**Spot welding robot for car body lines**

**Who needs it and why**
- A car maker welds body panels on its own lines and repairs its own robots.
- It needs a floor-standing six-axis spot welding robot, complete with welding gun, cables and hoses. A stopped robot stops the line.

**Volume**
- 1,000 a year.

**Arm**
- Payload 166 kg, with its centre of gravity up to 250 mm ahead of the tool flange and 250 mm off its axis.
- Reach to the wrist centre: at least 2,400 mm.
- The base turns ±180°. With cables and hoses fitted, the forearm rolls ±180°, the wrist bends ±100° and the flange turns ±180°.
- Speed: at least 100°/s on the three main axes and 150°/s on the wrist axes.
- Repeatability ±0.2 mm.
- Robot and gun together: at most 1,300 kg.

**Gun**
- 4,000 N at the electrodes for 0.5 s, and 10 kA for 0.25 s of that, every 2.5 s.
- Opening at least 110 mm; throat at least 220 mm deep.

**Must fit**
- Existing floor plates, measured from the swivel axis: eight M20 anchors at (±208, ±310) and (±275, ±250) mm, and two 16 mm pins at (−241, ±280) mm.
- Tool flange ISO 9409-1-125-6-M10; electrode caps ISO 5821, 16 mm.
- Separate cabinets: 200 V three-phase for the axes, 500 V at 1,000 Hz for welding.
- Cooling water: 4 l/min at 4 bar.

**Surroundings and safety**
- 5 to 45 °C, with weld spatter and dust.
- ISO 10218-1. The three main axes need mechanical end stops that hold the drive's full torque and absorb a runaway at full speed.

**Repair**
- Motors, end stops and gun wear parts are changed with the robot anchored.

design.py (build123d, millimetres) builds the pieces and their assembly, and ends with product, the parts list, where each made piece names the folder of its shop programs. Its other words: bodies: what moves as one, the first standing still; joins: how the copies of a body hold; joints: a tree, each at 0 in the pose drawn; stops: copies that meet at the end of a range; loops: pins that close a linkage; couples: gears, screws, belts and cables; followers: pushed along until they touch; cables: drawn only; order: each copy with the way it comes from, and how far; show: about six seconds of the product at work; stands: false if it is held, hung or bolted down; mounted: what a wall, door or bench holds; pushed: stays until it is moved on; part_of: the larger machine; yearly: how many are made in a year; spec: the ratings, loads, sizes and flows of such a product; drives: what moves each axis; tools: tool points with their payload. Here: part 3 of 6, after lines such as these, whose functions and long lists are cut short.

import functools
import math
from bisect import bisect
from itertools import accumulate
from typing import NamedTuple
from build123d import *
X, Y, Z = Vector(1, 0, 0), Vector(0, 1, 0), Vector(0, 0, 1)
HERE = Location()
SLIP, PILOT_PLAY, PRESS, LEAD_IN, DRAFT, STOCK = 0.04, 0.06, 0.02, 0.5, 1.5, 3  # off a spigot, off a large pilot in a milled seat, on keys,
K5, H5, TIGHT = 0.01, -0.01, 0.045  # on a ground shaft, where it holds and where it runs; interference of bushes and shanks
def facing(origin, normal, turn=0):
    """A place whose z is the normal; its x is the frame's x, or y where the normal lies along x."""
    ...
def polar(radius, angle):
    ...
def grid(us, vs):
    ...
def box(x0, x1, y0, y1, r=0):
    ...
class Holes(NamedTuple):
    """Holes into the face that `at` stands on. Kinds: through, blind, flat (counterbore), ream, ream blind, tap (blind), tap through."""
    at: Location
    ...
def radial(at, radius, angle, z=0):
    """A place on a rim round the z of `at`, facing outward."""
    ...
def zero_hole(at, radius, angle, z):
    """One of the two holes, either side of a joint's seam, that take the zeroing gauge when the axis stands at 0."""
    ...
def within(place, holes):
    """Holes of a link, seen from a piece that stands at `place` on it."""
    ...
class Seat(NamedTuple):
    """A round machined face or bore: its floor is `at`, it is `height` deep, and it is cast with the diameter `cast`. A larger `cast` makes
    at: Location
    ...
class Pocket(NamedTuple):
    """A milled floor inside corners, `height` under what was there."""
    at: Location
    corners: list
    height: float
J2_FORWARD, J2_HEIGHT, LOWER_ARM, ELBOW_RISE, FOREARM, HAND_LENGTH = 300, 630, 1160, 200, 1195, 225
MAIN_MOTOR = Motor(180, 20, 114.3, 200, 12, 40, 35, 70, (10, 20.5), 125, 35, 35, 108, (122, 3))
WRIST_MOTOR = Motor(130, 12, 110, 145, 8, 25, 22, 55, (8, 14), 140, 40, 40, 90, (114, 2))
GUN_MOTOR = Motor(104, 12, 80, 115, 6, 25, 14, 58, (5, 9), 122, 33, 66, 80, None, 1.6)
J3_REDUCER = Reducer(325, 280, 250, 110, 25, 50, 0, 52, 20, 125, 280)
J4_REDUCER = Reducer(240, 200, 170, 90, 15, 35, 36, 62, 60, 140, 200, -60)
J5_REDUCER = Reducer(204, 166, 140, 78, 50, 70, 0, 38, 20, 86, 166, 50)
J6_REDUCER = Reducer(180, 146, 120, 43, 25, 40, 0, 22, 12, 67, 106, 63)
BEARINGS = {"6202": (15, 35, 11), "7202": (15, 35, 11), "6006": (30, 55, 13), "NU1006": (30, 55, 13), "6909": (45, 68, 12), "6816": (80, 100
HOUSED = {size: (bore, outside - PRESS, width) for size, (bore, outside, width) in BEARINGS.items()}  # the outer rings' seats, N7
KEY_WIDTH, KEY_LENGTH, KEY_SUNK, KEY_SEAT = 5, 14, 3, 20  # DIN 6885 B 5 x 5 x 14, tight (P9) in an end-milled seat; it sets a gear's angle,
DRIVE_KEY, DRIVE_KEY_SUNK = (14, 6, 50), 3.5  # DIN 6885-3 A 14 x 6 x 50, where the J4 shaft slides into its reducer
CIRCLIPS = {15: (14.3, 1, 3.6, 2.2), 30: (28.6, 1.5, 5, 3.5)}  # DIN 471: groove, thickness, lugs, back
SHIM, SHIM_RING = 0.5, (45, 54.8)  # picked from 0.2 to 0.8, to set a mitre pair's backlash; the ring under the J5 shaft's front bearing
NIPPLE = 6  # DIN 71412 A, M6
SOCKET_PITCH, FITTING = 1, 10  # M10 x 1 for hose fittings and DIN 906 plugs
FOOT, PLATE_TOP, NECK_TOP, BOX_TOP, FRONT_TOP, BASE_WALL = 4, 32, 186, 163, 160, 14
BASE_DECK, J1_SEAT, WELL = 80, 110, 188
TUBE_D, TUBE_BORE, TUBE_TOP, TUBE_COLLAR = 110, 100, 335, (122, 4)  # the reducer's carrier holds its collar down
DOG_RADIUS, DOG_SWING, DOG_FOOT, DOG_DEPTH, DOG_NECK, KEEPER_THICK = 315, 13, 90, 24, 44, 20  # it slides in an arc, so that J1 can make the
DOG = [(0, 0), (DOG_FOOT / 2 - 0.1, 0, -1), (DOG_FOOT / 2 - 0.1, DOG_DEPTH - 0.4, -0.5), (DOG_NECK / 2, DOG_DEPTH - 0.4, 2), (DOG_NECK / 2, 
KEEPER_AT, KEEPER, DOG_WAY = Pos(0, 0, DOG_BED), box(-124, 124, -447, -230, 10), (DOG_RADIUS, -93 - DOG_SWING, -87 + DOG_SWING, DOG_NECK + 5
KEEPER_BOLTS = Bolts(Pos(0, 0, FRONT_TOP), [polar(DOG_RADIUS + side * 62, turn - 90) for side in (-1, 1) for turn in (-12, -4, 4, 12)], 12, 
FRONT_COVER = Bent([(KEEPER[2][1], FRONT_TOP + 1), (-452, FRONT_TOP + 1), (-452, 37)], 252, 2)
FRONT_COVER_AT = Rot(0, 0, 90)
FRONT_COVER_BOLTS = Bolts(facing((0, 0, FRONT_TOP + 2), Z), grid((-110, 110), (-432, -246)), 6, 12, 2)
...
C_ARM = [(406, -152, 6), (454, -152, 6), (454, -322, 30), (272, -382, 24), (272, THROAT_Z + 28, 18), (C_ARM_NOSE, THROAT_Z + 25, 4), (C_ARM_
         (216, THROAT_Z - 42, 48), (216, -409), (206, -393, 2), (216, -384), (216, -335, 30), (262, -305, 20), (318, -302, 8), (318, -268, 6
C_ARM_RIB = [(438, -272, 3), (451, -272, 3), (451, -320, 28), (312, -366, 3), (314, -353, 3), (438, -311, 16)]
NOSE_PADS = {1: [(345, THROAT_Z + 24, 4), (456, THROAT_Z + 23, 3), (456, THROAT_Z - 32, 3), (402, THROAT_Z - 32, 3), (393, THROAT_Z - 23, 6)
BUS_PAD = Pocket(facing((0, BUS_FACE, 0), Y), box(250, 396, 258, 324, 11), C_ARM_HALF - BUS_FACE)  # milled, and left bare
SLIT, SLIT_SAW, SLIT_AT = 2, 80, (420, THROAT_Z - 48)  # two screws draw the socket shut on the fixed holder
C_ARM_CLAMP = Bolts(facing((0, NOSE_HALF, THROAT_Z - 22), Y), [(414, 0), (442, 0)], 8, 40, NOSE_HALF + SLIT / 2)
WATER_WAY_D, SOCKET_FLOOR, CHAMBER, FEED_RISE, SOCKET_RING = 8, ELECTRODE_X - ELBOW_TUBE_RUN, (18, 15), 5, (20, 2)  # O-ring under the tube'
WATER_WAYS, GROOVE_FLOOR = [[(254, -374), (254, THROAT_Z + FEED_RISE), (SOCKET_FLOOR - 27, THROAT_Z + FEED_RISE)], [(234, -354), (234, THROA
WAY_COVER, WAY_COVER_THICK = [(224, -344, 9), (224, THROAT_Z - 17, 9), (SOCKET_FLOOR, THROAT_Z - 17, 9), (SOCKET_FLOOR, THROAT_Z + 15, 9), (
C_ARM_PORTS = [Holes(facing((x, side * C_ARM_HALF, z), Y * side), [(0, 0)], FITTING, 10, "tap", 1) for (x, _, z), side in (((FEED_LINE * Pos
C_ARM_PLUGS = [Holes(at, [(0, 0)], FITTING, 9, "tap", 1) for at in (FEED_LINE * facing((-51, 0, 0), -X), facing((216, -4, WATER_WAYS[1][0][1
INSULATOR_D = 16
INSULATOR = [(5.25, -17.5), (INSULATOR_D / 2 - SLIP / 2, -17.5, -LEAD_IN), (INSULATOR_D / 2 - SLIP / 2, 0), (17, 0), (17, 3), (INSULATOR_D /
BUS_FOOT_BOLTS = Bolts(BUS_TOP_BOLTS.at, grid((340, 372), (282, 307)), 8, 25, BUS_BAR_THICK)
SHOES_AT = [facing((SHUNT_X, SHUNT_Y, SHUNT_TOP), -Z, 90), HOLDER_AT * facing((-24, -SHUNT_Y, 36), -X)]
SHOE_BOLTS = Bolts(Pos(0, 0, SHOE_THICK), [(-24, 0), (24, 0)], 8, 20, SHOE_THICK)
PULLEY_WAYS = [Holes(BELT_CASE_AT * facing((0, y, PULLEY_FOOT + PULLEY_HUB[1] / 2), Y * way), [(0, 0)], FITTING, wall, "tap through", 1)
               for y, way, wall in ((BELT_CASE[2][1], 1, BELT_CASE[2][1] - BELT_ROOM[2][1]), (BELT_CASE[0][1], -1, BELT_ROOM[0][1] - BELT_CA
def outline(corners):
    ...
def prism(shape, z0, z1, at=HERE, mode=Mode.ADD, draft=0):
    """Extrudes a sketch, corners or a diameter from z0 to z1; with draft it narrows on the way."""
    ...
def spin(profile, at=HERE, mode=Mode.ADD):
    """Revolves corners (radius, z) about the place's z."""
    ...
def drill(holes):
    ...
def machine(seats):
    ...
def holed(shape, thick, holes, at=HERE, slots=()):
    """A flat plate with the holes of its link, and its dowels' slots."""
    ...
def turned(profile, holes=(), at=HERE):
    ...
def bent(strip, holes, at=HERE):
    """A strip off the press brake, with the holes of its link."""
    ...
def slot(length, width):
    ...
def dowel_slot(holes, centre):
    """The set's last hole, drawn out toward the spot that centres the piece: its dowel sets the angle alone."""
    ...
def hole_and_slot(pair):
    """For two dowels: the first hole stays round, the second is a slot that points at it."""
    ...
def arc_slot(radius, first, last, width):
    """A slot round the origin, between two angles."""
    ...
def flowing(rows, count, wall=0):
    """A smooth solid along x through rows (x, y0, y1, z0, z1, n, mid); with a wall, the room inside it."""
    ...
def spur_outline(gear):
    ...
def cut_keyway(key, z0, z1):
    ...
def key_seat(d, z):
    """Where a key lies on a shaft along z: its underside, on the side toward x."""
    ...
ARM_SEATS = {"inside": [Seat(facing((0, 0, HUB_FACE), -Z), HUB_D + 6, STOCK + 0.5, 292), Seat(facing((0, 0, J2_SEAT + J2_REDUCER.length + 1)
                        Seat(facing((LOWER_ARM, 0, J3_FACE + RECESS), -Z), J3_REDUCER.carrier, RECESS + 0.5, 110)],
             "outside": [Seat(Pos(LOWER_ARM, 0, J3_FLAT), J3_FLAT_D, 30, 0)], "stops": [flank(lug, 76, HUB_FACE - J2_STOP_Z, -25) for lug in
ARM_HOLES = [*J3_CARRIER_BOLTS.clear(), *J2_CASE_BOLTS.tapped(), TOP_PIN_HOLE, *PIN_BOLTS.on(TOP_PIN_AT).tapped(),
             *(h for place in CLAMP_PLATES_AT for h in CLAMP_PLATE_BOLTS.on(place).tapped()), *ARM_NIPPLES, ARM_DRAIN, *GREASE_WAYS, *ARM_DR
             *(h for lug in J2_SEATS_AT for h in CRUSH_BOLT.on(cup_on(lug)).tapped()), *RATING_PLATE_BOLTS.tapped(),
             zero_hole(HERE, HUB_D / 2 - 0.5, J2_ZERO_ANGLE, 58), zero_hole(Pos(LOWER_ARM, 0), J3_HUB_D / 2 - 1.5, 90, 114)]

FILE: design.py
@functools.cache
def arm_outside():
    with BuildPart() as arm:
        add(flowing(ARM_ROWS, 22))
        spin([(0, HUB_FACE - STOCK), (HUB_D / 2 - 1.5, HUB_FACE - STOCK), (HUB_D / 2, HUB_OUT, 14), (0, HUB_OUT)])
        spin([(0, J3_FACE), (J3_HUB_D / 2 - 2, J3_FACE, 5), (J3_HUB_D / 2, ARM_PARTING), (J3_HUB_D / 2 - 1.5, J3_FLAT + STOCK, 16), (0, J3_FLAT + STOCK)], Pos(LOWER_ARM, 0))
        prism(92, -40, 0, TOP_PIN_AT, draft=4)
        prism(arc_slot(J2_STOP_RADIUS, J2_STOP_ANGLES[0] + 16, J2_STOP_ANGLES[1] - 16, J2_RIB), J2_STOP_Z - 12, 60, draft=-DRAFT)
        for lug in J2_SEATS_AT:
            prism(box(-25, 25, -36, STOCK + 1, 5), 60 - J2_STOP_Z, -24, lug, draft=DRAFT)
        for at, anvil in zip(J3_ANVILS_AT, J3_ANVILS):
            prism(anvil, ARM_PARTING, ARM_PARTING + 8, at, draft=DRAFT)
            mirror(prism(anvil, ARM_PARTING, 2 * ARM_PARTING - J3_STOP_Z + 25, at, Mode.PRIVATE, DRAFT), Plane.XY.offset(ARM_PARTING))
        prism(box(-40, 40, -52, 52, 10), -14, 0, RATING_PLATE_AT, draft=DRAFT)
        for place in CLAMP_PLATES_AT:
            prism(box(-46, 46, -58, 58, 14), ARM_PARTING - place.position.Z, 0, place, draft=DRAFT)
    return arm.part


@functools.cache
def arm_room():
    with BuildPart() as room:
        lipped = [(s, back, front - LIP, inside, outside - LIP / 2, *rest) for s, back, front, inside, outside, *rest in ARM_ROWS[:3]]
        add(flowing([(-30, *lipped[0][1:]), *lipped[1:], *ARM_ROWS[3:-1], (LOWER_ARM - 20, *ARM_ROWS[-1][1:])], 22, ARM_WALL))
        prism(330, J3_FLAT - 16, 320, Pos(LOWER_ARM + 14, 0), Mode.SUBTRACT)
        prism(330, 60, J3_FACE + 26, Pos(LOWER_ARM + 14, 0), Mode.SUBTRACT)
        prism(J3_HUB_D - 26, J3_FACE + 26, J3_FLAT - 16, Pos(LOWER_ARM, 0))
        prism(40, J3_FACE, J3_FLAT, Pos(LOWER_ARM, 0), Mode.SUBTRACT)  # round the grease way
        for group in J3_GROUPS:  # solid round each group of screws
            prism(arc_slot(93, group - 24, group + 24, 58), J3_FACE, J3_FLAT, Pos(LOWER_ARM, 0), Mode.SUBTRACT)
        prism(HUB_D, 0, HUB_OUT, mode=Mode.SUBTRACT)
        for z0, z1 in ((TOP_PIN_FACE - 30, BALANCER_PLANE - FORK_GAP / 2), (BALANCER_PLANE + FORK_GAP / 2, 320)):
            prism(84, z0, z1, Pos(*TOP_PIVOT), Mode.SUBTRACT)
        prism(CORE_WINDOW[2], 80, 140, Pos(*CORE_WINDOW[:2]))
        prism(PIN_D + 6, TOP_PIN_FACE + PIN_LENGTH + 1, 282, Pos(*TOP_PIVOT))  # behind the pin
        prism(box(-60, 60, -18, 18, 10), TOP_PIN_FACE + PIN_LENGTH + 8, 264, Pos(*TOP_PIVOT))
    return room.part


def arm_mouth():
    with BuildPart() as mouth:
        prism(MOUTH, -330, 330, Rot(0, 0, -MOUTH_SLANT) * Plane.XZ.location)
        prism(LUG_D + 6, HUB_FACE, HUB_OUT + 20, Pos(*polar(PIVOT_DROP, 180 - J2_RANGE[1] - OVERRUN - CRUSH_ANGLE)))  # clears the balancer's fork while a stop folds
        prism(box(0, 130, BALANCER_PLANE - 38, BALANCER_PLANE + 38, 36), 200, 270, Plane.XZ.location)  # and its barrel
    return mouth.part


def arm_recesses():
    with BuildPart() as recesses:
        prism(292, HUB_FACE - STOCK - 1, HUB_FACE + 18, draft=3)
        prism(110, J3_FACE - 1, J3_FACE + 12, Pos(LOWER_ARM, 0), draft=5)
    return recesses.part


def make_lower_arm():
    with BuildPart() as arm:
        add(arm_outside())
        for room in (arm_room(), arm_mouth(), arm_recesses()):
            add(room, mode=Mode.SUBTRACT)
        machine(seat for seats in ARM_SEATS.values() for seat in seats)
        drill(ARM_HOLES)
    return arm.part


ALONG = Plane.YZ.location  # z along the forearm

ELBOW_SEATS = {"arm side": [Seat(J3_AXIS * Pos(0, 0, J3_SEAT), 334, 42, 272), Seat(J3_AXIS * Pos(0, 0, J3_SEAT - 21), J3_REDUCER.body, 21, 272)],
               "stops": [Pocket(J3_AXIS * Pos(0, 0, J3_LUG_TOP), box(J3_LUG[0] - 6, J3_LUG[1] + 4, J3_LUG[2] - 4, J3_LUG[3] + 6), 2 * STOCK + 0.5),
                         *(flank(J3_AXIS * lug * Pos(middle, 0), length, -24, J3_LUG_TOP - J3_STOP_Z) for lug, middle, length in zip(J3_SEATS_AT, (-5, 11), (82, 108)))],
               "motor side": [Pocket(J3_MOTOR_AT * facing((0, 0, 0), -Z), MOTOR_PAD, STOCK + 0.5), Seat(J3_MOTOR_AT * facing((0, 0, 4), -Z), MAIN_MOTOR.pilot, 4, 106)],
               "front": [Seat(ALONG * Pos(0, 0, ROOT_FACE), ROOT_D + 8, 8, 90), Seat(ALONG * Pos(0, 0, ROOT_FACE - 7), ROOT_PILOT, 7, 90), Seat(ALONG * Pos(0, 0, DRUM_FROM - 1), ROOT_D - 0.4, 20, ROOT_D + 6)],
               "back": [Seat(facing((CASE_BACK, -30, 0), -X), 392, STOCK + 0.5, 150), Seat(facing((J4_SHOULDERS[0], 0, 0), -X), HOUSED["6909"][1], BEARINGS["6909"][2] + 0.5, 56, BEARINGS["6909"][2]),
                        Seat(facing((J4_SHOULDERS[0] + SEAL_GAP + SHAFT_SEALS["J4"][2], 0, 0), -X), SHAFT_SEALS["J4"][1], SEAL_GAP + SHAFT_SEALS["J4"][2], 56),
                        *(Seat(facing((CASE_FRONT + deep, *WRIST_MOTOR_SPOTS["J4"]), -X), d, deep + 0.5, mouth=mouth) for d, deep, mouth in ((OUTBOARD[1] - 2 * PRESS, OUTBOARD[2], OUTBOARD[2]), (OUTBOARD[0] + 2, OUTBOARD[2] + 2, 0)))]}
ELBOW_NIPPLES = [Holes(facing((-170, -178, 0), -Y), [(0, 0)], NIPPLE, 22, "tap through")]
ELBOW_DRAINS = [Holes(facing(at, -Z), [(0, 0)], FITTING, 25, "tap through", 1) for at in ((0, 6, -ELBOW_RISE - 165.6), (-185, 24, -152.5))]  # under the J3 reducer and the gears
ELBOW_HOLES = [*J3_CASE_BOLTS.tapped(), *MAIN_MOTOR.bolts.on(J3_MOTOR_AT).tapped(22), *ROOT_BOLTS.tapped(), *MOTOR_PLATE_BOLTS.tapped(), *SUPPORT_BOLTS.tapped(), *(h for at in J3_STOPS_AT for h in CRUSH_BOLT.on(at).tapped()), *(h for b in DRUM_BOLTS for h in b.tapped()), *ELBOW_NIPPLES, *ELBOW_DRAINS,
               zero_hole(J3_AXIS, 165, 0, 38), Holes(J3_AXIS * facing((121, 0, -103), X), grid((-12, 12), (-13, 13)), 6, 10, "tap")]  # for the user's brackets


@functools.cache
def elbow_outside():
    with BuildPart() as housing:
        spin([(0, CASE_FRONT), (80, CASE_FRONT), (80, 120, 30), (120, 152, 30), (ROOT_D / 2 + STOCK, 163), (ROOT_D / 2 + STOCK, ROOT_FACE + 2), (0, ROOT_FACE + 6)], ALONG)
        spin([(0, J3_SEAT + STOCK), (164, J3_SEAT + STOCK), (165.5, 0), (164, -10, 20), (125, -44), (0, -44)], J3_AXIS)
        prism(box(-122, 122, -118, 134, 40), -20, SHROUD_END, J3_AXIS, draft=DRAFT)
        for side in (J3_SEAT - 1, -66):
            prism([(-100, 160), (100, 160), (150, 30), (-105, 30)], 0, side, facing((0, 0, 0), Y), draft=3)
        prism(box(J3_LUG[0] - 8, J3_LUG[1] + 5, J3_LUG[2] - 5, J3_LUG[3] + 8, 10), 0, J3_LUG_TOP + STOCK, J3_AXIS, draft=DRAFT)
        prism(66, 0, J3_SEAT - 2, J3_AXIS * Pos(*polar(184, -45)), draft=DRAFT)  # between the drum of J3 and the root flange
        prism(GEAR_CASE, CASE_BACK - STOCK, CASE_FRONT + 13, ALONG)
        loft([ALONG * Pos(0, 0, x) * outline([tuple(v * size for v in c) for c in GEAR_CASE]) for x, size in ((CASE_FRONT + 13, 1), (-50, 0.4))], ruled=True)
    return housing.part


def elbow_neck_room():
    with BuildPart() as room:
        spin([(0, -75), (45, -75), (65, -45, 20), (65, 124, 30), (98, 154, 6), (90, 165, 4), (0, 165)], ALONG)
        prism(box(J3_LUG[0] + 14, J3_LUG[1] - 2, J3_LUG[2] + 15, J3_LUG[3] - 12, 12), 50, J3_STOP_Z - 22, J3_AXIS)  # inside the stop lug
        prism(332, -80, 80, J3_AXIS, Mode.SUBTRACT)
    return room.part


@functools.cache
def elbow_room():
    with BuildPart() as room:
        prism(GEAR_ROOM, CASE_BACK - STOCK - 2, CASE_FRONT, ALONG)
        loft([ALONG * Pos(0, 0, x) * outline([tuple(v * size for v in c) for c in GEAR_CASE]) for x, size in ((CASE_FRONT + 15, 0.76), (-68, 0.38))], ruled=True)
        prism([(-88, 150), (88, 150), (132, 20), (-92, 20)], -48, 38, facing((0, 0, 0), Y))
        prism(310, -44, 60, J3_AXIS, Mode.SUBTRACT)  # the reducer's wall
        prism(332, 8, 60, J3_AXIS, Mode.SUBTRACT)
        prism(92, J4_GEAR_X, -88, ALONG, Mode.SUBTRACT)  # the bearings' bosses
        prism(68, CASE_FRONT, CASE_FRONT + 21, ALONG * Pos(*WRIST_MOTOR_SPOTS["J4"]), Mode.SUBTRACT)
        spin([(0, CASE_FRONT - 1), (50, CASE_FRONT - 1), (50, J4_GEAR_X), (28, J4_GEAR_X), (28, -84), (45, -84), (45, -40), (0, -40)], ALONG)
        spin([(0, -45), (33, -45), (33, 150), (45, 150), (45, ROOT_FACE + 8), (0, ROOT_FACE + 8)], ALONG)
        add(elbow_neck_room())
        spin([(0, J3_FACE), (136, J3_FACE), (136, J3_SEAT - 14), (142, J3_SEAT - 20), (142, -8, 4), (53, -8), (53, J3_MOTOR_SEAT - STOCK - 1), (0, J3_MOTOR_SEAT - STOCK - 1)], J3_AXIS)
        prism(MOTOR_WELL, SHROUD_END - 2, J3_MOTOR_SEAT - STOCK, J3_AXIS)
    return room.part


def make_elbow_housing():
    with BuildPart() as housing:
        add(elbow_outside())
        add(elbow_room(), mode=Mode.SUBTRACT)
        machine(seat for seats in ELBOW_SEATS.values() for seat in seats)
        drill(ELBOW_HOLES + MOTOR_PLATE_DOWELS.seats())
    return housing.part


FOREARM_SKIN = [(145, ROOT_FACE + 21, 2), (92, ROOT_FACE + 33, 14), (FOREARM_D / 2, ROOT_FACE + 70, 60),
                *((FOREARM_D / 2 + r, JOURNAL_ENDS[k] + x) for k, r, x in ((0, 0, 0), (0, STOCK, 6), (1, STOCK, -6), (1, 0, 0))), (FOREARM_D / 2, BELL_FACE - 120, 50), (111, BELL_FACE - 72, 20), (112, BELL_FACE - 32, 6), (120, BELL_FACE - 28, 3)]
FOREARM_ROOM = [(40, ROOT_FACE + 10, 10), (65, ROOT_FACE + 24, 12), (65, BELL_FACE - 116, 50), (97, BELL_FACE - 72, 20), (102, BELL_FACE - 60), (102, BELL_FACE - 40), (97, BELL_FACE - 34)]
FOREARM_SEATS = {"bell": [Seat(Pos(0, 0, BELL_FACE), 246, 8, 190), Seat(Pos(0, 0, BELL_FACE - 42), J4_REDUCER.body, 42, 194), Seat(Pos(0, 0, ROOT_FACE + ROOT_BOLTS.grip), 246, 12, 296)],
                 "root": [Seat(facing((0, 0, ROOT_FACE - 6), -Z), ROOT_PILOT + 20, 8, 78), Seat(facing((0, 0, ROOT_FACE), -Z), ROOT_PILOT - PILOT_PLAY, 14, 296)],
                 "journal": [Seat(Pos(0, 0, JOURNAL_ENDS[0]), JOURNAL_D, JOURNAL_ENDS[1] - JOURNAL_ENDS[0], FOREARM_D + 2 * STOCK)]}
FOREARM_HOLES = [*within(ALONG, [*ROOT_BOLTS.clear(), *J4_CASE_BOLTS.tapped()]), zero_hole(HERE, 120, 180, BELL_FACE - 12)]


def forearm_outside():
    return turned([(0, ROOT_FACE - 10), (53, ROOT_FACE - 8.5), (54, ROOT_FACE - 4.5), (145, ROOT_FACE - 2), *FOREARM_SKIN, (120, BELL_FACE + 2), (0, BELL_FACE + 5)])


def forearm_room(prints=12):
    return turned([(0, ROOT_FACE - prints - 1), (40, ROOT_FACE - prints), *FOREARM_ROOM, (97, BELL_FACE + prints), (0, BELL_FACE + prints + 3)])


def make_forearm():
    with BuildPart() as forearm:
        add(forearm_outside())
        add(forearm_room(), mode=Mode.SUBTRACT)
        machine(seat for seats in FOREARM_SEATS.values() for seat in seats)
        drill(FOREARM_HOLES)
    return forearm.part


HEAD_SEATS = {"flange": [Seat(J4_AT * facing((0, 0, -4), -Z), NECK_PILOT + 12, STOCK + 0.5, 34), Seat(J4_AT * facing((0, 0, 0), -Z), NECK_PILOT - PILOT_PLAY, 8, 176),
                         Seat(facing((NECK_BEARING_X + NECK_BEARING[2], 0, 0), -X), NECK_BEARING[1] - 2 * PRESS, NECK_BEARING[2] + 0.5, 36, NECK_BEARING[2] + 0.5)],
              "front": [Seat(facing((-LARGE_MITRE.length, 0, 0), X), HEAD_BORE, LARGE_MITRE.length + HEAD_D / 2 + 1, 40), Seat(facing((FRONT_BEARING_X - SHIM, 0, 0), X), HOUSED["6006"][1], BEARINGS["6006"][2] + SHIM, 40, BEARINGS["6006"][2] + SHIM),
                        Seat(facing((FRONT_BEARING_X - SEAL_GAP - SHAFT_SEALS["J5"][2], 0, 0), X), SHAFT_SEALS["J5"][1], SEAL_GAP + SHAFT_SEALS["J5"][2], 40)],
              "reducer side": [Seat(facing((0, -HEAD_SIDE, 0), -Y), 216, STOCK + 0.5, 70), Seat(facing((0, -HEAD_SIDE + 9, 0), -Y), J5_REDUCER.body, 9, 70)],
              "yoke side": [Seat(facing((0, HEAD_SIDE, 0), Y), 96, STOCK + 0.5, 36), Seat(facing((0, HEAD_SIDE - BEARINGS["6816"][2], 0), Y), BEARINGS["6816"][0], 10, 88, 10), Seat(facing((0, 22, 0), Y), CARTRIDGE_D, HEAD_SIDE - 22, 38, HEAD_SIDE - 22)]}
HEAD_NIPPLE, HEAD_DRAIN = (Holes(radial(CROSS_AT, HEAD_D / 2, angle, -26), [(0, 0)], d, 23, "tap through", fine) for angle, d, fine in ((-90, NIPPLE, 0), (90, FITTING, 1)))
HEAD_HOLES = [*J4_CARRIER_BOLTS.clear(), *J5_CASE_BOLTS.tapped(19), *CARTRIDGE_BOLTS.on(CROSS_AT).tapped(), HEAD_NIPPLE, HEAD_DRAIN, zero_hole(J4_AT, 85, 180, NECK_FLANGE / 2), zero_hole(CROSS_AT, 104, -90, -56)]


@functools.cache
def head_outside():
    flange = J4_AT.position.X
    with BuildPart() as head:
        spin([(0, flange - 4 - STOCK), (33, flange - 4 - STOCK), (33, flange - STOCK), (85, flange - STOCK), (85, flange + NECK_FLANGE, 2), (52, flange + NECK_FLANGE, 6), (NECK_D / 2, flange + 62, 60), (NECK_D / 2, 0), (0, 0)], ALONG)
        spin([(0, -HEAD_SIDE - STOCK), (104, -HEAD_SIDE - STOCK), (104, -46, 3), (HEAD_D / 2, -45, 6), (HEAD_D / 2, 48, 6), (43, 49), (43, HEAD_SIDE + STOCK), (0, HEAD_SIDE + STOCK)], CROSS_AT)
        fillet(head.edges(Select.NEW), 4)
    return head.part


@functools.cache
def head_room():
    with BuildPart() as room:
        spin([(0, -270), (18, -270), (18, -234), (20, -230), (20, -LARGE_MITRE.length + 3), (HEAD_BORE / 2 - 3, -LARGE_MITRE.length + 3), (HEAD_BORE / 2 - 3, 66), (0, 66)], ALONG)
        spin([(0, -76), (35, -76), (35, -16), (19, -16), (19, 76), (0, 76)], CROSS_AT)
    return room.part


def make_wrist_head():
    with BuildPart() as head:
        add(head_outside())
        add(head_room(), mode=Mode.SUBTRACT)
        machine(seat for seats in HEAD_SEATS.values() for seat in seats)
        drill(HEAD_HOLES)
    return head.part


def cheek_outline(grow=0):
    """Round at the back, with straight flanks to a blunt nose."""
    back, front = (r + grow for r in CHEEK_RADII)
    slant = math.asin((back - front) / NOSE_SHAFT_X)
    high = lambda x: (back - x * math.sin(slant)) / math.cos(slant)
    return [(x, side * high(x), r - 0.01) for x, side, r in ((-back, -1, back), (NOSE_FACE + grow, -1, 40 + grow), (NOSE_FACE + grow, 1, 40 + grow), (-back, 1, back))]


YOKE_SEATS = {"cheek": [Seat(COVER_AT * Pos(45, 0), 252, STOCK + 0.5), *(Seat(at * Pos(0, 0, HEAD_SIDE), 2 * r, CHEEK_OUT - HEAD_SIDE) for at, r in zip((CROSS_AT, NOSE_AT), POCKET_RADII)),
                        Seat(CROSS_AT * Pos(0, 0, HEAD_SIDE - BEARINGS["6816"][2]), HOUSED["6816"][1], BEARINGS["6816"][2], mouth=BEARINGS["6816"][2]), Seat(CROSS_AT * Pos(0, 0, CHEEK_IN - 1), 95, 3), Seat(NOSE_AT * Pos(0, 0, -22), CARTRIDGE_D, HEAD_SIDE + 22, mouth=HEAD_SIDE + 22)],
              "nose": [Seat(ALONG * Pos(0, 0, NOSE_FACE), 204, 8), Seat(ALONG * Pos(0, 0, NOSE_FACE - 4), J6_REDUCER.spigot, 4), Seat(ALONG * Pos(0, 0, NOSE_SHAFT_X), CARTRIDGE_D, NOSE_FACE - NOSE_SHAFT_X - 4)],
              "lug": [Seat(J5_AT * Pos(137, 0), 160, STOCK + 0.5)]}
YOKE_NIPPLES = [Holes(COVER_AT * Pos(0, 0, COVER_THICK), [(140, 0)], NIPPLE, COVER_THICK, "tap through")]
YOKE_DRAIN = Holes(COVER_AT * Pos(0, 0, COVER_THICK), [(-48, 0)], FITTING, COVER_THICK, "tap through", 1)
# The last mitre pair has a chamber of its own, greased from above and drained below
NOSE_NIPPLE, NOSE_DRAIN = Holes(facing((106, -12, 52), Z), [(0, 0)], NIPPLE, 8, "tap"), Holes(facing((152, 0, -91), -Z), [(0, 0)], FITTING, 10, "tap", 1)
NOSE_WAYS = [Holes(NOSE_NIPPLE.at, [(0, 0)], 5, 34), Holes(NOSE_DRAIN.at, [(0, 0)], GREASE_WAY, 72)]
YOKE_DOWEL_SEATS = Holes(J5_AT, YOKE_DOWEL_SPOTS, YOKE_DOWEL[0], YOKE_DOWEL[1] - YOKE_PLATE_THICK + 2, "blind")
YOKE_HOLES = [YOKE_DOWEL_SEATS, *J6_CASE_BOLTS.tapped(), *YOKE_LUG_BOLTS.tapped(), *COVER_BOLTS.tapped(), *CARTRIDGE_BOLTS.on(NOSE_AT).tapped(), zero_hole(ALONG, 90, 90, NOSE_FACE - 5), NOSE_NIPPLE, NOSE_DRAIN, *NOSE_WAYS]


@functools.cache
def yoke_casting():
    cone = [(NOSE_SHAFT_X - 44, 0, 31), (NOSE_SHAFT_X + 14, 58), (NOSE_FACE - 4, 58), (NOSE_FACE - 4, -58), (NOSE_SHAFT_X + 14, -58)]
    with BuildPart() as yoke:
        spin([(0, NOSE_SHAFT_X - 26), (19, NOSE_SHAFT_X - 26), (90, NOSE_FACE - 12, 8), (90, NOSE_FACE + 2), (0, NOSE_FACE + 5)], ALONG)
        for spot in J6_CASE_BOLTS.spots:  # bosses, for twice the screws' diameter of thread
            prism(15, NOSE_FACE - 25, NOSE_FACE - 6, ALONG * Pos(*spot))
        for port, d in ((NOSE_NIPPLE, 15), (NOSE_DRAIN, 20)):
            prism(d, -28, 0, port.at)
        prism(cone, 0, CHEEK_IN + 2, CROSS_AT, draft=DRAFT)
        prism(62, 0, -34, NOSE_AT, draft=DRAFT)
        prism(cheek_outline(1), CHEEK_IN, CHEEK_OUT + STOCK, CROSS_AT, draft=1)
        prism([(u - 2 * (u < 130), v * 1.06, r) for u, v, r in YOKE_LUG], 0, J5_AT.position.Y - STOCK, CROSS_AT, draft=1)
    return yoke.part


def yoke_room(prints=6):
    """Cored: the gears' room and the bores, with their stock left on."""
    with BuildPart() as room:
        for at, r in zip((CROSS_AT, NOSE_AT), POCKET_RADII):
            prism(2 * (r - STOCK), HEAD_SIDE + STOCK, CHEEK_OUT + prints, at)
        prism(88, CHEEK_IN - prints, CHEEK_OUT, CROSS_AT)
        prism(CARTRIDGE_D - 2 * STOCK, STOCK - 22, CHEEK_OUT, NOSE_AT)
        prism(CARTRIDGE_D - 2 * STOCK - 2, NOSE_SHAFT_X + STOCK, NOSE_FACE + prints, ALONG)
    return room.part


def make_yoke():
    with BuildPart() as yoke:
        add(yoke_casting())
        machine(seat for seats in YOKE_SEATS.values() for seat in seats)
        drill(YOKE_HOLES)
    return yoke.part


GUN_SIDE = facing((0, 0, 0), -Y)  # sketches in the gun's x and z
C_ARM_SOCKET = Seat(facing((SOCKET_FLOOR, 0, THROAT_Z), X), ELBOW_TUBE_D + SLIP, C_ARM_NOSE + 1 - SOCKET_FLOOR, CHAMBER[0])
RING_SEAT = Seat(C_ARM_SOCKET.at * Pos(0, 0, -0.75 * SOCKET_RING[1]), SOCKET_RING[0] + 2 * SOCKET_RING[1], 0.75 * SOCKET_RING[1], CHAMBER[0])
DIP_SEAT = Holes(C_ARM_SOCKET.at * Pos(0, 0, -CHAMBER[1]), [(0, FEED_RISE)], DIP_D, 13)
WAY_COVER_AT = GUN_SIDE * Pos(0, 0, C_ARM_HALF - WAY_COVER_THICK)
COVER_SEAT, GROOVES_AT = Pocket(WAY_COVER_AT, WAY_COVER, WAY_COVER_THICK), GUN_SIDE * Pos(0, 0, -GROOVE_FLOOR)
C_ARM_HOLES = [Holes(facing((0, C_ARM_HALF, 0), Y), C_ARM_BOLTS.spots, INSULATOR_D, 2 * C_ARM_HALF, "ream"), *C_ARM_CLAMP.clear(), *C_ARM_CLAMP.tapped(NOSE_HALF - SLIT / 2), *BUS_FOOT_BOLTS.tapped(), *C_ARM_PORTS, *C_ARM_PLUGS, DIP_SEAT,
               *(Holes(plug.at, plug.spots, WATER_WAY_D, deep, "blind") for plug, deep in zip(C_ARM_PLUGS, (105, 66))), *(Holes(GROOVES_AT, [WATER_WAYS[0][k]], 6, deep, "blind") for k, deep in ((0, 10), (-1, 4)))]


def c_arm_outside():
    with BuildPart() as arm:
        for side in (1, -1):
            prism(C_ARM, 0, side * C_ARM_HALF, GUN_SIDE, draft=3)
            prism(NOSE_PADS[side], -side * (C_ARM_HALF - 1), -side * NOSE_HALF, GUN_SIDE, draft=10)
        prism(C_ARM_RIB, 1 - C_ARM_HALF, -C_ARM_HALF - 3, GUN_SIDE, draft=10)
    return arm.part


def c_arm_room():
    with BuildPart() as room:
        prism(CHAMBER[0], -CHAMBER[1], C_ARM_SOCKET.height, C_ARM_SOCKET.at)
    return room.part


def make_c_arm():
    with BuildPart() as arm:
        add(c_arm_outside())
        add(c_arm_room(), mode=Mode.SUBTRACT)
        machine([C_ARM_SOCKET, RING_SEAT, BUS_PAD, COVER_SEAT])
        for way in WATER_WAYS:
            for a, b in zip(way, way[1:]):
                (x0, x1), (z0, z1), r = sorted((a[0], b[0])), sorted((a[1], b[1])), WATER_WAY_D / 2
                prism(box(x0 - r, x1 + r, z0 - r, z1 + r, r), 0, C_ARM_HALF, GROOVES_AT, Mode.SUBTRACT)
        prism(slot(2 * SLIT_SAW, SLIT_SAW), -SLIT / 2, SLIT / 2, GUN_SIDE * Pos(SLIT_AT[0] + SLIT_SAW / 2, SLIT_AT[1]), Mode.SUBTRACT)
        drill(C_ARM_HOLES)
    return arm.part


# ================================================================ gears and shafts
def gear_blank(gear):
    """The turned blank's corners (radius, z)."""
    tip, bore, low = gear.module * (gear.teeth + 2) / 2, gear.bore / 2, gear.length - gear.face
    hub = [(gear.nose / 2, 0), (gear.nose / 2, 1), (gear.hub / 2, 1), (gear.hub / 2, low)] if gear.nose else [(gear.hub / 2, 0, -LEAD_IN), (gear.hub / 2, low)] if gear.hub else []
    seat = [(gear.seat[1] / 2, gear.length, -LEAD_IN), (gear.seat[1] / 2, gear.length - gear.seat[2]), (bore, gear.length - gear.seat[2])] if gear.seat else [(bore, gear.length, -LEAD_IN)]
    if gear.journal:
        seat = [(gear.journal[0] / 2, gear.length), (gear.journal[0] / 2, gear.length + gear.journal[1], -1), (bore, gear.length + gear.journal[1], -LEAD_IN)]
    return [(bore, 0, -LEAD_IN), *hub, (tip, low), (tip, gear.length), *seat]


def set_screw_hole(gear):
    return [Holes(facing((-gear.hub / 2, 0, SET_SCREW_AT), -X), [(0, 0)], SET_SCREW, (gear.hub - gear.bore) / 2 + 1, "tap through")]


def spur_gear(gear, holes=()):
    top = max(corner[1] for corner in gear_blank(gear))
    with BuildPart() as wheel:
        spin(gear_blank(gear))
        prism(spur_outline(gear), 0, top, mode=Mode.INTERSECT)
        if gear.key:
            cut_keyway(gear.key, 0, top)
        drill(holes)
    return wheel.part


CENTRE_GEAR_HOLES = within(CENTRE_GEAR_AT, CENTRE_GEAR_BOLTS.clear())


def make_centre_gear():
    return spur_gear(CENTRE_GEAR, CENTRE_GEAR_HOLES)


def make_j1_pinion():
    return spur_gear(J1_PINION, set_screw_hole(J1_PINION))


def make_j4_pinion():
    return spur_gear(PINIONS["J4"], set_screw_hole(PINIONS["J4"]))


def make_j5_pinion():
    return spur_gear(PINIONS["J5"], set_screw_hole(PINIONS["J5"]))


def make_j6_pinion():
    return spur_gear(PINIONS["J6"], set_screw_hole(PINIONS["J6"]))


def make_j4_gear():
    return spur_gear(J4_GEAR)


def make_j5_gear():
    return spur_gear(J5_GEAR)


def make_j6_gear():
    return spur_gear(J6_GEAR)


def make_cross_gear():
    return spur_gear(CROSS_GEAR)


def make_nose_gear():
    return spur_gear(NOSE_GEAR)


def shaft_profile(size, ends, middle=None):
    """Journals of k5, with a lead at each end; `middle` is the diameter, start and end of what lies between them."""
    r, (lead, long) = (size[0] + K5) / 2, SHAFT_LEAD
    between = [(r, middle[1]), (middle[0] / 2, middle[1], *middle[3:]), (middle[0] / 2, middle[2], *middle[3:]), (r, middle[2])] if middle else []
    return [(size[1] / 2, ends[0]), (r - lead, ends[0]), (r, ends[0] + long), *between, (r, ends[1] - long), (r - lead, ends[1]), (size[1] / 2, ends[1])]


def clip_groove(d, z):
    """Its floor's diameter, its start and its end."""
    return CIRCLIPS[d][0], z - 0.05, z + CIRCLIPS[d][1] + 0.05


def keyed_shaft(size, profile, keys, clips=(), holes=()):
    with BuildPart() as shaft:
        spin(profile)
        for z in keys:
            prism(slot(KEY_SEAT, KEY_WIDTH - PRESS), 0, KEY_SUNK + 1, key_seat(size[0], z), Mode.SUBTRACT)
        for floor, z0, z1 in (clip_groove(size[0], z) for z in clips):
            spin(box(floor / 2, size[0] / 2 + 1, z0, z1), mode=Mode.SUBTRACT)
        drill(holes)
    return shaft.part


SHAFT_LEAD = (0.4, 1.5)
ROLLER_SEAT = (J5_SHAFT[0] + 0.025, J4_GEAR_X - J4_GEAR.length, SHAFT_ENDS["J4"][0] - 1)  # n6, as only its fit holds the roller bearing's inner ring toward the wrist
SHAFT_PROFILES = {"J4": shaft_profile(J4_SHAFT, SHAFT_ENDS["J4"], (J4_BODY, *J4_SHOULDERS, -0.5)), "J5": shaft_profile(J5_SHAFT, SHAFT_ENDS["J5"], ROLLER_SEAT),
                  "J6": shaft_profile(J6_SHAFT, SHAFT_ENDS["J6"], (J6_SHAFT[0] + H5, *J6_RUNNING)), "cross": shaft_profile(J6_SHAFT, CROSS_SHAFT, CROSS_COLLAR)}
NEEDLE_SEAT = Holes(Pos(0, 0, SHAFT_ENDS["J5"][1]), [(0, 0)], NEEDLE[1] - 0.01, NEEDLE[2], "blind")  # the mitre gear's grip closes it to N6

DRIVE_KEY_AT = facing((J4_SHAFT[0] / 2 - DRIVE_KEY_SUNK, 0, DRIVE_KEY_X), X, 90)


def make_j4_shaft():
    with BuildPart() as shaft:
        add(keyed_shaft(J4_SHAFT, SHAFT_PROFILES["J4"], SHAFT_KEYS["J4"]))
        prism(slot(DRIVE_KEY[2], DRIVE_KEY[0] - PRESS), 0, DRIVE_KEY[1], DRIVE_KEY_AT, Mode.SUBTRACT)
    return shaft.part


def make_j5_shaft():
    return keyed_shaft(J5_SHAFT, SHAFT_PROFILES["J5"], SHAFT_KEYS["J5"], CLIPS_AT["J5"], [NEEDLE_SEAT, *GLUE_HOLES])


def make_j6_shaft():
    return keyed_shaft(J6_SHAFT, SHAFT_PROFILES["J6"], SHAFT_KEYS["J6"], CLIPS_AT["J6"])


def make_cross_shaft():
    return keyed_shaft(J6_SHAFT, SHAFT_PROFILES["cross"], CROSS_KEYS, CLIPS_AT["cross"])


# ================================================================ turned pieces
CABLE_TUBE = [(TUBE_BORE / 2, BASE_DECK, 2), (TUBE_D / 2 + TIGHT, BASE_DECK, -1), (TUBE_D / 2 + TIGHT, J1_SEAT - TUBE_COLLAR[1]), (TUBE_COLLAR[0] / 2, J1_SEAT - TUBE_COLLAR[1]), (TUBE_COLLAR[0] / 2, J1_SEAT - SLIP),
              (TUBE_D / 2 - SLIP, J1_SEAT - SLIP), (TUBE_D / 2 - SLIP, TUBE_TOP, -2), (TUBE_BORE / 2, TUBE_TOP, 2)]


def make_cable_tube():
    return turned(CABLE_TUBE)


def make_stop_dog():
    return turned(DOG)


def make_balancer_pin():
    return turned(PIN, [*PIN_BOLTS.clear(), PIN_NIPPLE, *PIN_WAYS])


def make_crush_cup():
    return turned(CRUSH_CUP)


def eye_profile(d):
    """The bearing is pressed in up to a shoulder."""
    seat, throat, floor = (EYE_BEARING[0] - PRESS) / 2, EYE_BALL / 2 + 1, -EYE_BEARING[1] / 2
    return [(throat, -EYE_WIDTH / 2, -1), (d / 2, -EYE_WIDTH / 2, -3), (d / 2, EYE_WIDTH / 2, -3), (seat, EYE_WIDTH / 2, -1), (seat, floor), (throat, floor)]


def eye_holes(d):
    """The seat and thread for the gas spring's stud."""
    return [Holes(facing((d / 2, 0, 0), X), [(0, 0)], SPRING_ROD_D, EYE_FLAT, "flat"), Holes(facing((d / 2 - EYE_FLAT, 0, 0), X), [(0, 0)], STUD, (d - EYE_BEARING[0]) / 2 - EYE_FLAT + 3, "tap through")]


def make_rod_eye():
    return turned(eye_profile(ROD_EYE_D), eye_holes(ROD_EYE_D))


def make_top_eye():
    return turned(eye_profile(TOP_EYE_D), eye_holes(TOP_EYE_D))


def make_cartridge():
    return turned(CARTRIDGE, CARTRIDGE_BOLTS.clear())


GUARD_HOLES = within(GUARD_AT, POST_BOLTS.clear(GUIDE_BAR[1]))


def make_wrist_guard():
    return turned(GUARD, GUARD_HOLES)


def make_guide_roller():
    return turned(ROLLER)


ROLLER_PIN_HOLES = within(ROLLER_AT, ROLLER_BOLTS.tapped())


def make_roller_pin():
    return turned(ROLLER_PIN, ROLLER_PIN_HOLES)


TOOL_FACE = Pos(0, 0, TOOL_FLANGE_THICK)
TOOL_FLANGE_HOLES = [*within(J6_AT, [*J6_CARRIER_BOLTS.clear(), *J6_CARRIER_DOWELS.reamed()]), zero_hole(HERE, 80, 90, TOOL_FLANGE_THICK / 2), Holes(TOOL_FACE, SPOOL_BOLTS.spots, 10, TOOL_FLANGE_THICK, "tap through"), Holes(TOOL_FACE, TOOL_DOWEL_SPOT, TOOL_DOWEL[0], TOOL_FLANGE_THICK, "ream")]


def make_tool_flange():
    return turned(TOOL_FLANGE, TOOL_FLANGE_HOLES)


SPOOL_REAMED, SPOOL_SLOT = hole_and_slot(*within(SPOOL_AT, BACK_PLATE_DOWELS.seats(SPOOL_FLANGE)))
SPOOL_HOLES = [*within(SPOOL_AT, [*SPOOL_BOLTS.clear(), *BACK_PLATE_BOLTS.tapped(SPOOL_FLANGE)]), SPOOL_REAMED]
TOOL_DOWEL_SLOT = dowel_slot(Holes(facing((0, 0, 0), -Z), [(u, -v) for u, v in TOOL_DOWEL_SPOT], TOOL_DOWEL[0], 11), (0, 0))  # the spool's spigot centres it on the tool flange


def make_spool():
    with BuildPart() as spool:
        spin(SPOOL)
        machine([SPOOL_SLOT, TOOL_DOWEL_SLOT])
        drill(SPOOL_HOLES)
    return spool.part


SLEEVE_HOLES = within(SLEEVE_AT, SLEEVE_BOLTS.clear())


def make_guide_sleeve():
    return turned(SLEEVE, SLEEVE_HOLES)


RAM_HOLES = [RAM_BORE, *within(RAM, [*NUT_BOLTS.tapped(), *HOLDER_BOLT.tapped(RAM_STUB[0])])]
RAM_KEY_AT = facing((-31.5 + 4.5, 0, RAM_TOP - 15), -X, 90)


def make_ram():
    with BuildPart() as ram:
        spin(RAM_PROFILE)
        prism(slot(GUIDE_KEY[2], GUIDE_KEY[0] - PRESS), 0, 6, RAM_KEY_AT, Mode.SUBTRACT)
        drill(RAM_HOLES)
    return ram.part


def make_shank():
    return turned(SHANK)


def make_insulator():
    return turned(INSULATOR)


CUP_HOLES = within(HOLDER_AT, [HOLDER_SCREW_WAY])


def make_ram_insulator():
    return turned(CUP, CUP_HOLES)


def make_screw_insulator():
    return turned(SCREW_BUSH)


CONE_HOLES = within(CONE_AT, [*BRUSH_BOLTS.clear(), CONE_WAY])


def make_front_cone():
    (r0, _), (r1, _, bend), (r2, deep) = CONE
    with BuildPart() as cone:
        spin([(r0, 0), (r1, 0, bend), (r2, deep), (r2 + 1.483, deep - 0.222), (r1 + 1.292, -CONE_SHEET, bend + CONE_SHEET), (r0, -CONE_SHEET)])
        drill(CONE_HOLES)
    return cone.part


# ================================================================ milled pieces
MOTOR_PLATE_SEATS = [Seat(Pos(*spot, -1), WRIST_MOTOR.pilot, MOTOR_PLATE_THICK + 1) for spot in WRIST_MOTOR_SPOTS.values()]
WRIST_MOTORS_AT = {axis: MOTOR_PLATE_AT * Pos(*spot) * Rot(0, 0, 90) for axis, spot in WRIST_MOTOR_SPOTS.items()}
MOTOR_PLATE_HOLES = within(MOTOR_PLATE_AT, [*MOTOR_PLATE_BOLTS.clear(), *SHELF_BOLTS.tapped(), *(h for at in WRIST_MOTORS_AT.values() for h in WRIST_MOTOR.bolts.on(at).tapped(MOTOR_PLATE_THICK))])
MOTOR_PLATE_REAMED, MOTOR_PLATE_SLOT = hole_and_slot(*within(MOTOR_PLATE_AT, MOTOR_PLATE_DOWELS.reamed()))


def make_motor_plate():
    with BuildPart() as plate:
        prism(MOTOR_PLATE, 0, MOTOR_PLATE_THICK)
        machine([*MOTOR_PLATE_SEATS, MOTOR_PLATE_SLOT])
        drill([*MOTOR_PLATE_HOLES, MOTOR_PLATE_REAMED])
    return plate.part


YOKE_PLATE_REAMED, YOKE_PLATE_SLOT = hole_and_slot(Holes(Pos(0, 0, YOKE_PLATE_THICK), YOKE_DOWEL_SPOTS, YOKE_DOWEL[0], YOKE_PLATE_THICK, "ream"))
YOKE_PLATE_HOLES = [*within(J5_AT, [*J5_CARRIER_BOLTS.clear(), *YOKE_LUG_BOLTS.clear()]), YOKE_PLATE_REAMED,
                    zero_hole(HERE, 80, 90, YOKE_PLATE_THICK / 2), Holes(Pos(0, 0, YOKE_PLATE_THICK), [(0, 0)], J5_REDUCER.pilot, YOKE_PLATE_THICK)]


def make_yoke_plate():
    return holed(YOKE_PLATE, YOKE_PLATE_THICK, YOKE_PLATE_HOLES, slots=[YOKE_PLATE_SLOT])


GEAR_COVER_HOLES = within(COVER_AT, [*COVER_BOLTS.clear(), *POST_BOLTS.tapped(COVER_THICK), *YOKE_NIPPLES, YOKE_DRAIN])


def make_gear_cover():
    return holed(cheek_outline(), COVER_THICK, GEAR_COVER_HOLES)


POST_HOLES = within(GUIDE_AT, [*POST_BOLTS.clear(0, GUIDE_BAR[1]), *CROSSBAR_BOLTS.tapped()])
CROSSBAR_HOLES = within(CROSSBAR_AT, [*CROSSBAR_BOLTS.clear(), *ROLLER_BOLTS.clear()])


def make_guide_post():
    return holed(box(*POST, -GUIDE_BAR[0] / 2, GUIDE_BAR[0] / 2), GUIDE_BAR[1], POST_HOLES)


def make_guide_crossbar():
    return holed(box(0, CROSSBAR, -GUIDE_BAR[0] / 2, GUIDE_BAR[0] / 2), GUIDE_BAR[1], CROSSBAR_HOLES)


BACK_PLATE_REAMED, BACK_PLATE_SLOTS = zip(*(hole_and_slot(*within(BACK_PLATE_AT, pins.reamed())) for pins in SIDE_EDGE_DOWELS))
BACK_PLATE_HOLES = [*within(BACK_PLATE_AT, [*BACK_PLATE_BOLTS.clear(), *(h for b in SIDE_EDGE_BOLTS for h in b.clear()), *BACK_PLATE_DOWELS.reamed()]), *BACK_PLATE_REAMED]


def make_back_plate():
    return holed(BACK_PLATE, BACK_PLATE_THICK, BACK_PLATE_HOLES, slots=BACK_PLATE_SLOTS)


SIDE_PLATE_REAMED, SIDE_PLATE_SLOTS = zip(*(hole_and_slot(*within(at, pins.reamed())) for at, pins in zip(SIDE_PLATES_AT, HOUSING_DOWELS)))
SIDE_PLATE_HOLES = [within(SIDE_PLATES_AT[k], [*HOUSING_BOLTS[k].clear(), *TRANSFORMER_BOLTS[k].clear(), *C_ARM_BOLTS.clear(k * (2 * SIDE_FACE - SIDE_THICK), SIDE_THICK), *SIDE_EDGE_BOLTS[k].tapped(),
                                               *ARM_DOWELS[k].reamed(), *SIDE_EDGE_DOWELS[k].seats()]) + [SIDE_PLATE_REAMED[k]] for k in (0, 1)]
SIDE_PLATE_HOLES[0] += within(SIDE_PLATES_AT[0], GUN_SADDLE_BOLTS.tapped())


def make_left_side_plate():
    return holed(SIDE_PLATE, SIDE_THICK, SIDE_PLATE_HOLES[0], slots=[SIDE_PLATE_SLOTS[0]])


def make_right_side_plate():
    return holed(SIDE_PLATE, SIDE_THICK, SIDE_PLATE_HOLES[1], slots=[SIDE_PLATE_SLOTS[1]])


HOUSING_HOLES = within(RAM, [*(h for b in HOUSING_BOLTS for h in b.tapped()), *SLEEVE_BOLTS.tapped(), *BELT_CASE_BOLTS.tapped(), *BELT_FLOOR_BOLTS.tapped(), *(h for pins in HOUSING_DOWELS for h in pins.seats()), *HOUSING_PORTS.tapped(20)])
HOUSING_KEYWAY = box(-HOUSING_BORE / 2 - 4, 0, -GUIDE_KEY[0] / 2 - 0.1, GUIDE_KEY[0] / 2 + 0.1)
HOUSING_SEATS = [Seat(facing((0, 0, end), Z * way), HOUSING_PILOT, HOUSING_TO - HOUSING_FROM, HOUSING_BORE, HOUSING_TO - HOUSING_FROM) for end, way in ((HOUSING_TO, -1), (HOUSING_FROM, 1))]  # one bore, with a lead-in at each end


def make_actuator_housing():
    with BuildPart() as housing:
        with BuildSketch(Plane.XY.offset(HOUSING_FROM)):
            Polygon(*HOUSING_SECTION, align=None)
            Circle(HOUSING_BORE / 2, mode=Mode.SUBTRACT)
            add([outline(HOUSING_KEYWAY), outline(HOUSING_HOLLOW)], mode=Mode.SUBTRACT)
        extrude(amount=HOUSING_TO - HOUSING_FROM)
        machine(HOUSING_SEATS)
        drill(HOUSING_HOLES)
    return housing.part


THRUST = HOUSED["7202"]
BELT_CASE_SEATS = {"top": [Seat(Pos(0, 0, BELT_FLOOR - THRUST[2]), THRUST[1], THRUST[2], mouth=THRUST[2]), Seat(Pos(0, 0, THRUST[2] - 1), 30, BELT_FLOOR - 2 * THRUST[2] + 1), Seat(Pos(0, -BELT_CENTRES, 2), 30, BELT_FLOOR - 2)],
                   "under": [Seat(facing((0, 0, THRUST[2]), -Z), THRUST[1], THRUST[2] + CASE_SPIGOT, mouth=THRUST[2] + CASE_SPIGOT), Pocket(facing((0, -BELT_CENTRES, 4), -Z, 90), slot(GUN_MOTOR.pilot + 2 * BELT_TAKE_UP, GUN_MOTOR.pilot), 4),
                             Seat(facing((0, 0, 0), -Z), HOUSING_PILOT - SLIP, CASE_SPIGOT, HOUSING_PILOT + 2, CASE_SPIGOT)]}
BELT_CASE_HOLES = within(BELT_CASE_AT, [*BELT_CASE_BOLTS.clear(), *BELT_FLOOR_BOLTS.clear(), *BELT_LID_BOLTS.tapped(), *GUN_MOTOR.bolts.on(GUN_MOTOR_AT).tapped(), *PULLEY_WAYS])


def make_belt_case():
    with BuildPart() as case:
        prism(BELT_CASE, 0, BELT_CASE_HEIGHT)
        prism(HOUSING_PILOT, -CASE_SPIGOT, 0)
        prism(BELT_ROOM, BELT_FLOOR, BELT_CASE_HEIGHT, mode=Mode.SUBTRACT)
        machine(BELT_CASE_SEATS["top"] + BELT_CASE_SEATS["under"])
        drill(BELT_CASE_HOLES)
    return case.part


HOLDER_SEAT = Seat(Pos(0, 0, HOLDER_HEIGHT), HOLDER_BOSS[0], HOLDER_BOSS[1] - HOLDER_HEIGHT, 160)
HOLDER_HOLES = [Holes(facing((0, 0, 0), -Z), [(0, 0)], CUP_D, RAM_STUB[1] + 1, "flat"), Holes(Pos(0, 0, HOLDER_BOSS[1]), [(0, 0)], 14, SHANK_SEAT + 1, "flat"),
                *(Holes(Pos(0, 0, HOLDER_BOSS[1]), [(0, 0)], d, HOLDER_BOSS[1] - z, "blind") for d, z in ((9, HOLDER_RETURN - 3.5), (DIP_D, HOLDER_FEED - 1))),
                *within(HOLDER_AT, [HOLDER_SCREW_WAY, *HOLDER_PORTS, HOLDER_PLUG, Holes(HOLDER_PORTS[0].at, [(0, 0)], 6, 73, "blind"), Holes(HOLDER_PLUG.at, [(0, 0)], 5, 69.5, "blind"), *SHOE_BOLTS.on(SHOES_AT[1]).tapped()])]


def make_moving_holder():
    with BuildPart() as holder:
        prism(HOLDER, 0, HOLDER_HEIGHT)
        prism(HOLDER_BOSS[0], HOLDER_HEIGHT, HOLDER_BOSS[1])
        drill(HOLDER_HOLES)
    return holder.part


ELBOW_TUBE_SOCKET = Holes(Pos(0, 0, ELBOW_TUBE_RISE), [(0, 0)], 14, SHANK_SEAT + 1, "blind")


def make_fixed_holder():
    with BuildPart() as holder:
        with BuildLine(Plane.XZ) as path:
            FilletPolyline((-ELBOW_TUBE_RUN, 0), (0, 0), (0, ELBOW_TUBE_RISE), radius=ELBOW_TUBE_BEND)
        with BuildSketch(Plane.YZ.offset(-ELBOW_TUBE_RUN)):
            Circle(ELBOW_TUBE_D / 2)
            Circle(4, mode=Mode.SUBTRACT)
        sweep(path=path.wire())
        drill([ELBOW_TUBE_SOCKET])
    return holder.part


# ================================================================ cut and bent pieces
FRONT_COVER_HOLES = within(FRONT_COVER_AT, FRONT_COVER_BOLTS.clear())
KEEPER_HOLES = within(KEEPER_AT, [*KEEPER_BOLTS.clear(), *FRONT_COVER_BOLTS.tapped(KEEPER_THICK)])

def make_front_cover():
    with BuildPart() as cover:
        add(bent(FRONT_COVER, FRONT_COVER_HOLES))
        prism(arc_slot(*DOG_WAY), FRONT_TOP, FRONT_TOP + FRONT_COVER.thick, FRONT_COVER_AT.inverse(), Mode.SUBTRACT)
    return cover.part


def make_dog_keeper():
    with BuildPart() as keeper:
        prism(KEEPER, 0, KEEPER_THICK)
        prism(arc_slot(*DOG_WAY), 0, KEEPER_THICK, mode=Mode.SUBTRACT)
        drill(KEEPER_HOLES)
    return keeper.part


BATTERY_LID_HOLES = within(BATTERY_LID_AT, [*BATTERY_LID_BOLTS.clear(), STANDOFF_HOLES])
DUCT_LID_HOLES = within(DUCT_LID_AT, DUCT_LID_BOLTS.clear())
CONNECTOR_PLATE_HOLES = within(CONNECTOR_PLATE_AT, [*CONNECTOR_PLATE_BOLTS.clear(), *BASE_SOCKETS.values(), BASE_PORTS, *INLET_BOLTS.tapped(CONNECTOR_THICK)])
INLET_CUT = Pos((CONNECTOR_PLATE_AT.inverse() * INLET_AT).position - Z * CONNECTOR_THICK) * outline(INLET_WINDOW)
CELL_SPOT, CELL_PEGS = (0, 7), [(-23.25, 6), (23.25, -6)]  # an AA holder
BOARD_PLUGS = [(-29, -10), (-21, -10)]
BOARD_HOLES = [Holes(Pos(0, 0, BOARD_THICK), BOARD_SPOTS, 3.2, BOARD_THICK), Holes(Pos(*CELL_SPOT, BOARD_THICK), CELL_PEGS, 2.65, BOARD_THICK)]


def make_battery_lid():
    return holed(BATTERY_LID, 3, BATTERY_LID_HOLES)


def make_duct_lid():
    return holed(DUCT_LID, 3, DUCT_LID_HOLES)


def make_connector_plate():
    with BuildPart() as plate:
        add(holed(CONNECTOR_PLATE, CONNECTOR_THICK, CONNECTOR_PLATE_HOLES))
        prism(INLET_CUT, 0, CONNECTOR_THICK, mode=Mode.SUBTRACT)
    return plate.part


def make_battery_board():
    return holed(box(-BOARD[0] / 2, BOARD[0] / 2, -BOARD[1] / 2, BOARD[1] / 2), BOARD_THICK, BOARD_HOLES)


TRAY_HOLES = [*TRAY_BOLTS.clear(), *BOX_EARTH_BOLT.clear()]
BOX_END_HOLES, SOCKET_PLATE_HOLES = SOCKET_PLATE_BOLTS.on(Pos(0, 0, TRAY_SHEET)).tapped(TRAY_SHEET), [*TRAY_SOCKETS, *SOCKET_PLATE_BOLTS.clear()]
RIM_HOLES, GASKET_HOLES, TRAY_LID_HOLES = within(RIM_AT, TRAY_LID_BOLTS.tapped(RIM_THICK)), within(GASKET_AT, TRAY_LID_BOLTS.clear(0, 8)), within(TRAY_LID_AT, TRAY_LID_BOLTS.clear())
SHELF_HOLES = within(SHELF_AT, [*SHELF_BOLTS.clear(), *TRAY_BOLTS.on(JUNCTION_BOX_AT).tapped(SHELF_THICK), *LEAD_BRACKET_BOLTS.tapped()])


def make_box_tray():
    return bent(TRAY, TRAY_HOLES)


def make_box_lid():
    return holed(TRAY_LID, TRAY_SHEET, TRAY_LID_HOLES)


def make_box_end():
    with BuildPart() as end:
        add(holed(TRAY_END, TRAY_SHEET, BOX_END_HOLES))
        prism(END_WINDOW, 0, TRAY_SHEET, mode=Mode.SUBTRACT)
    return end.part


def make_socket_plate():
    return holed(SOCKET_PLATE, TRAY_SHEET, SOCKET_PLATE_HOLES)


def box_frame(thick, holes):
    with BuildPart() as frame:
        prism(TRAY_LID, 0, thick)
        prism(TRAY_MOUTH, 0, thick, mode=Mode.SUBTRACT)
        drill(holes)
    return frame.part


def make_box_rim():
    return box_frame(RIM_THICK, RIM_HOLES)


def make_box_gasket():
    return box_frame(GASKET_FREE, GASKET_HOLES)


def make_box_shelf():
    return holed(SHELF, SHELF_THICK, SHELF_HOLES)


def sector(inner, outer, first, last):
    at = lambda r, a: Vector(*polar(r, a))
    return Face(Wire([Edge.make_line(at(inner, first), at(outer, first)), Edge.make_three_point_arc(at(outer, first), at(outer, (first + last) / 2), at(outer, last)),
                      Edge.make_line(at(outer, last), at(inner, last)), Edge.make_three_point_arc(at(inner, last), at(inner, (first + last) / 2), at(inner, first))]))


STOP_BAR_HOLES = within(STOP_BAR_AT, [*STOP_BAR_BOLTS.clear(), *STOP_BLOCK_BOLTS.clear(52)])
STOP_LUG_HOLES = within(STOP_LUG_AT, STOP_LUG_BOLTS.clear())
STOP_BLOCK_HOLES = within(STOP_BLOCK_AT, STOP_BLOCK_BOLTS.clear(0, 52))


def make_stop_bar():
    return holed(sector(*STOP_BAR_RADII, *STOP_BAR_ANGLES), STOP_BAR_THICK, STOP_BAR_HOLES)


def make_stop_lug():
    return holed(box(-STOP_LUG[0] / 2, STOP_LUG[0] / 2, -STOP_LUG[1] / 2, STOP_LUG[1] / 2), STOP_LUG_HEIGHT, STOP_LUG_HOLES)


def make_stop_block():
    return holed(STOP_BLOCK, STOP_BLOCK_THICK, STOP_BLOCK_HOLES)


DECK_BRACKET_HOLES = within(DECK_BRACKET_AT, [*DECK_BRACKET_BOLTS.clear(), DECK_BRACKET_EYE, *HARNESS_BOLTS.on(DECK_SADDLE_AT).tapped(DECK_BRACKET.thick)])
SUPPLY_BRACKET_HOLES = [*SUPPLY_BRACKET_BOLTS.clear(), *STRAP_BOLTS.on(SUPPLY_STRAP_ON).tapped(SUPPLY_BRACKET.thick), *HARNESS_BOLTS.on(LEAD_SADDLE_ON).tapped(SUPPLY_BRACKET.thick)]
STRAPS_AT = [Pos(station, 0, CLAMP_PLATE_THICK) for station in STRAP_STATIONS]
CLAMP_PLATE_HOLES = [[*CLAMP_PLATE_BOLTS.clear(), *STRAP_BOLTS.on(at).tapped(CLAMP_PLATE_THICK)] for at in STRAPS_AT]
CLAMP_PLATE_HOLES[0] += HARNESS_BOLTS.on(ARM_SADDLE_AT).tapped(CLAMP_PLATE_THICK)
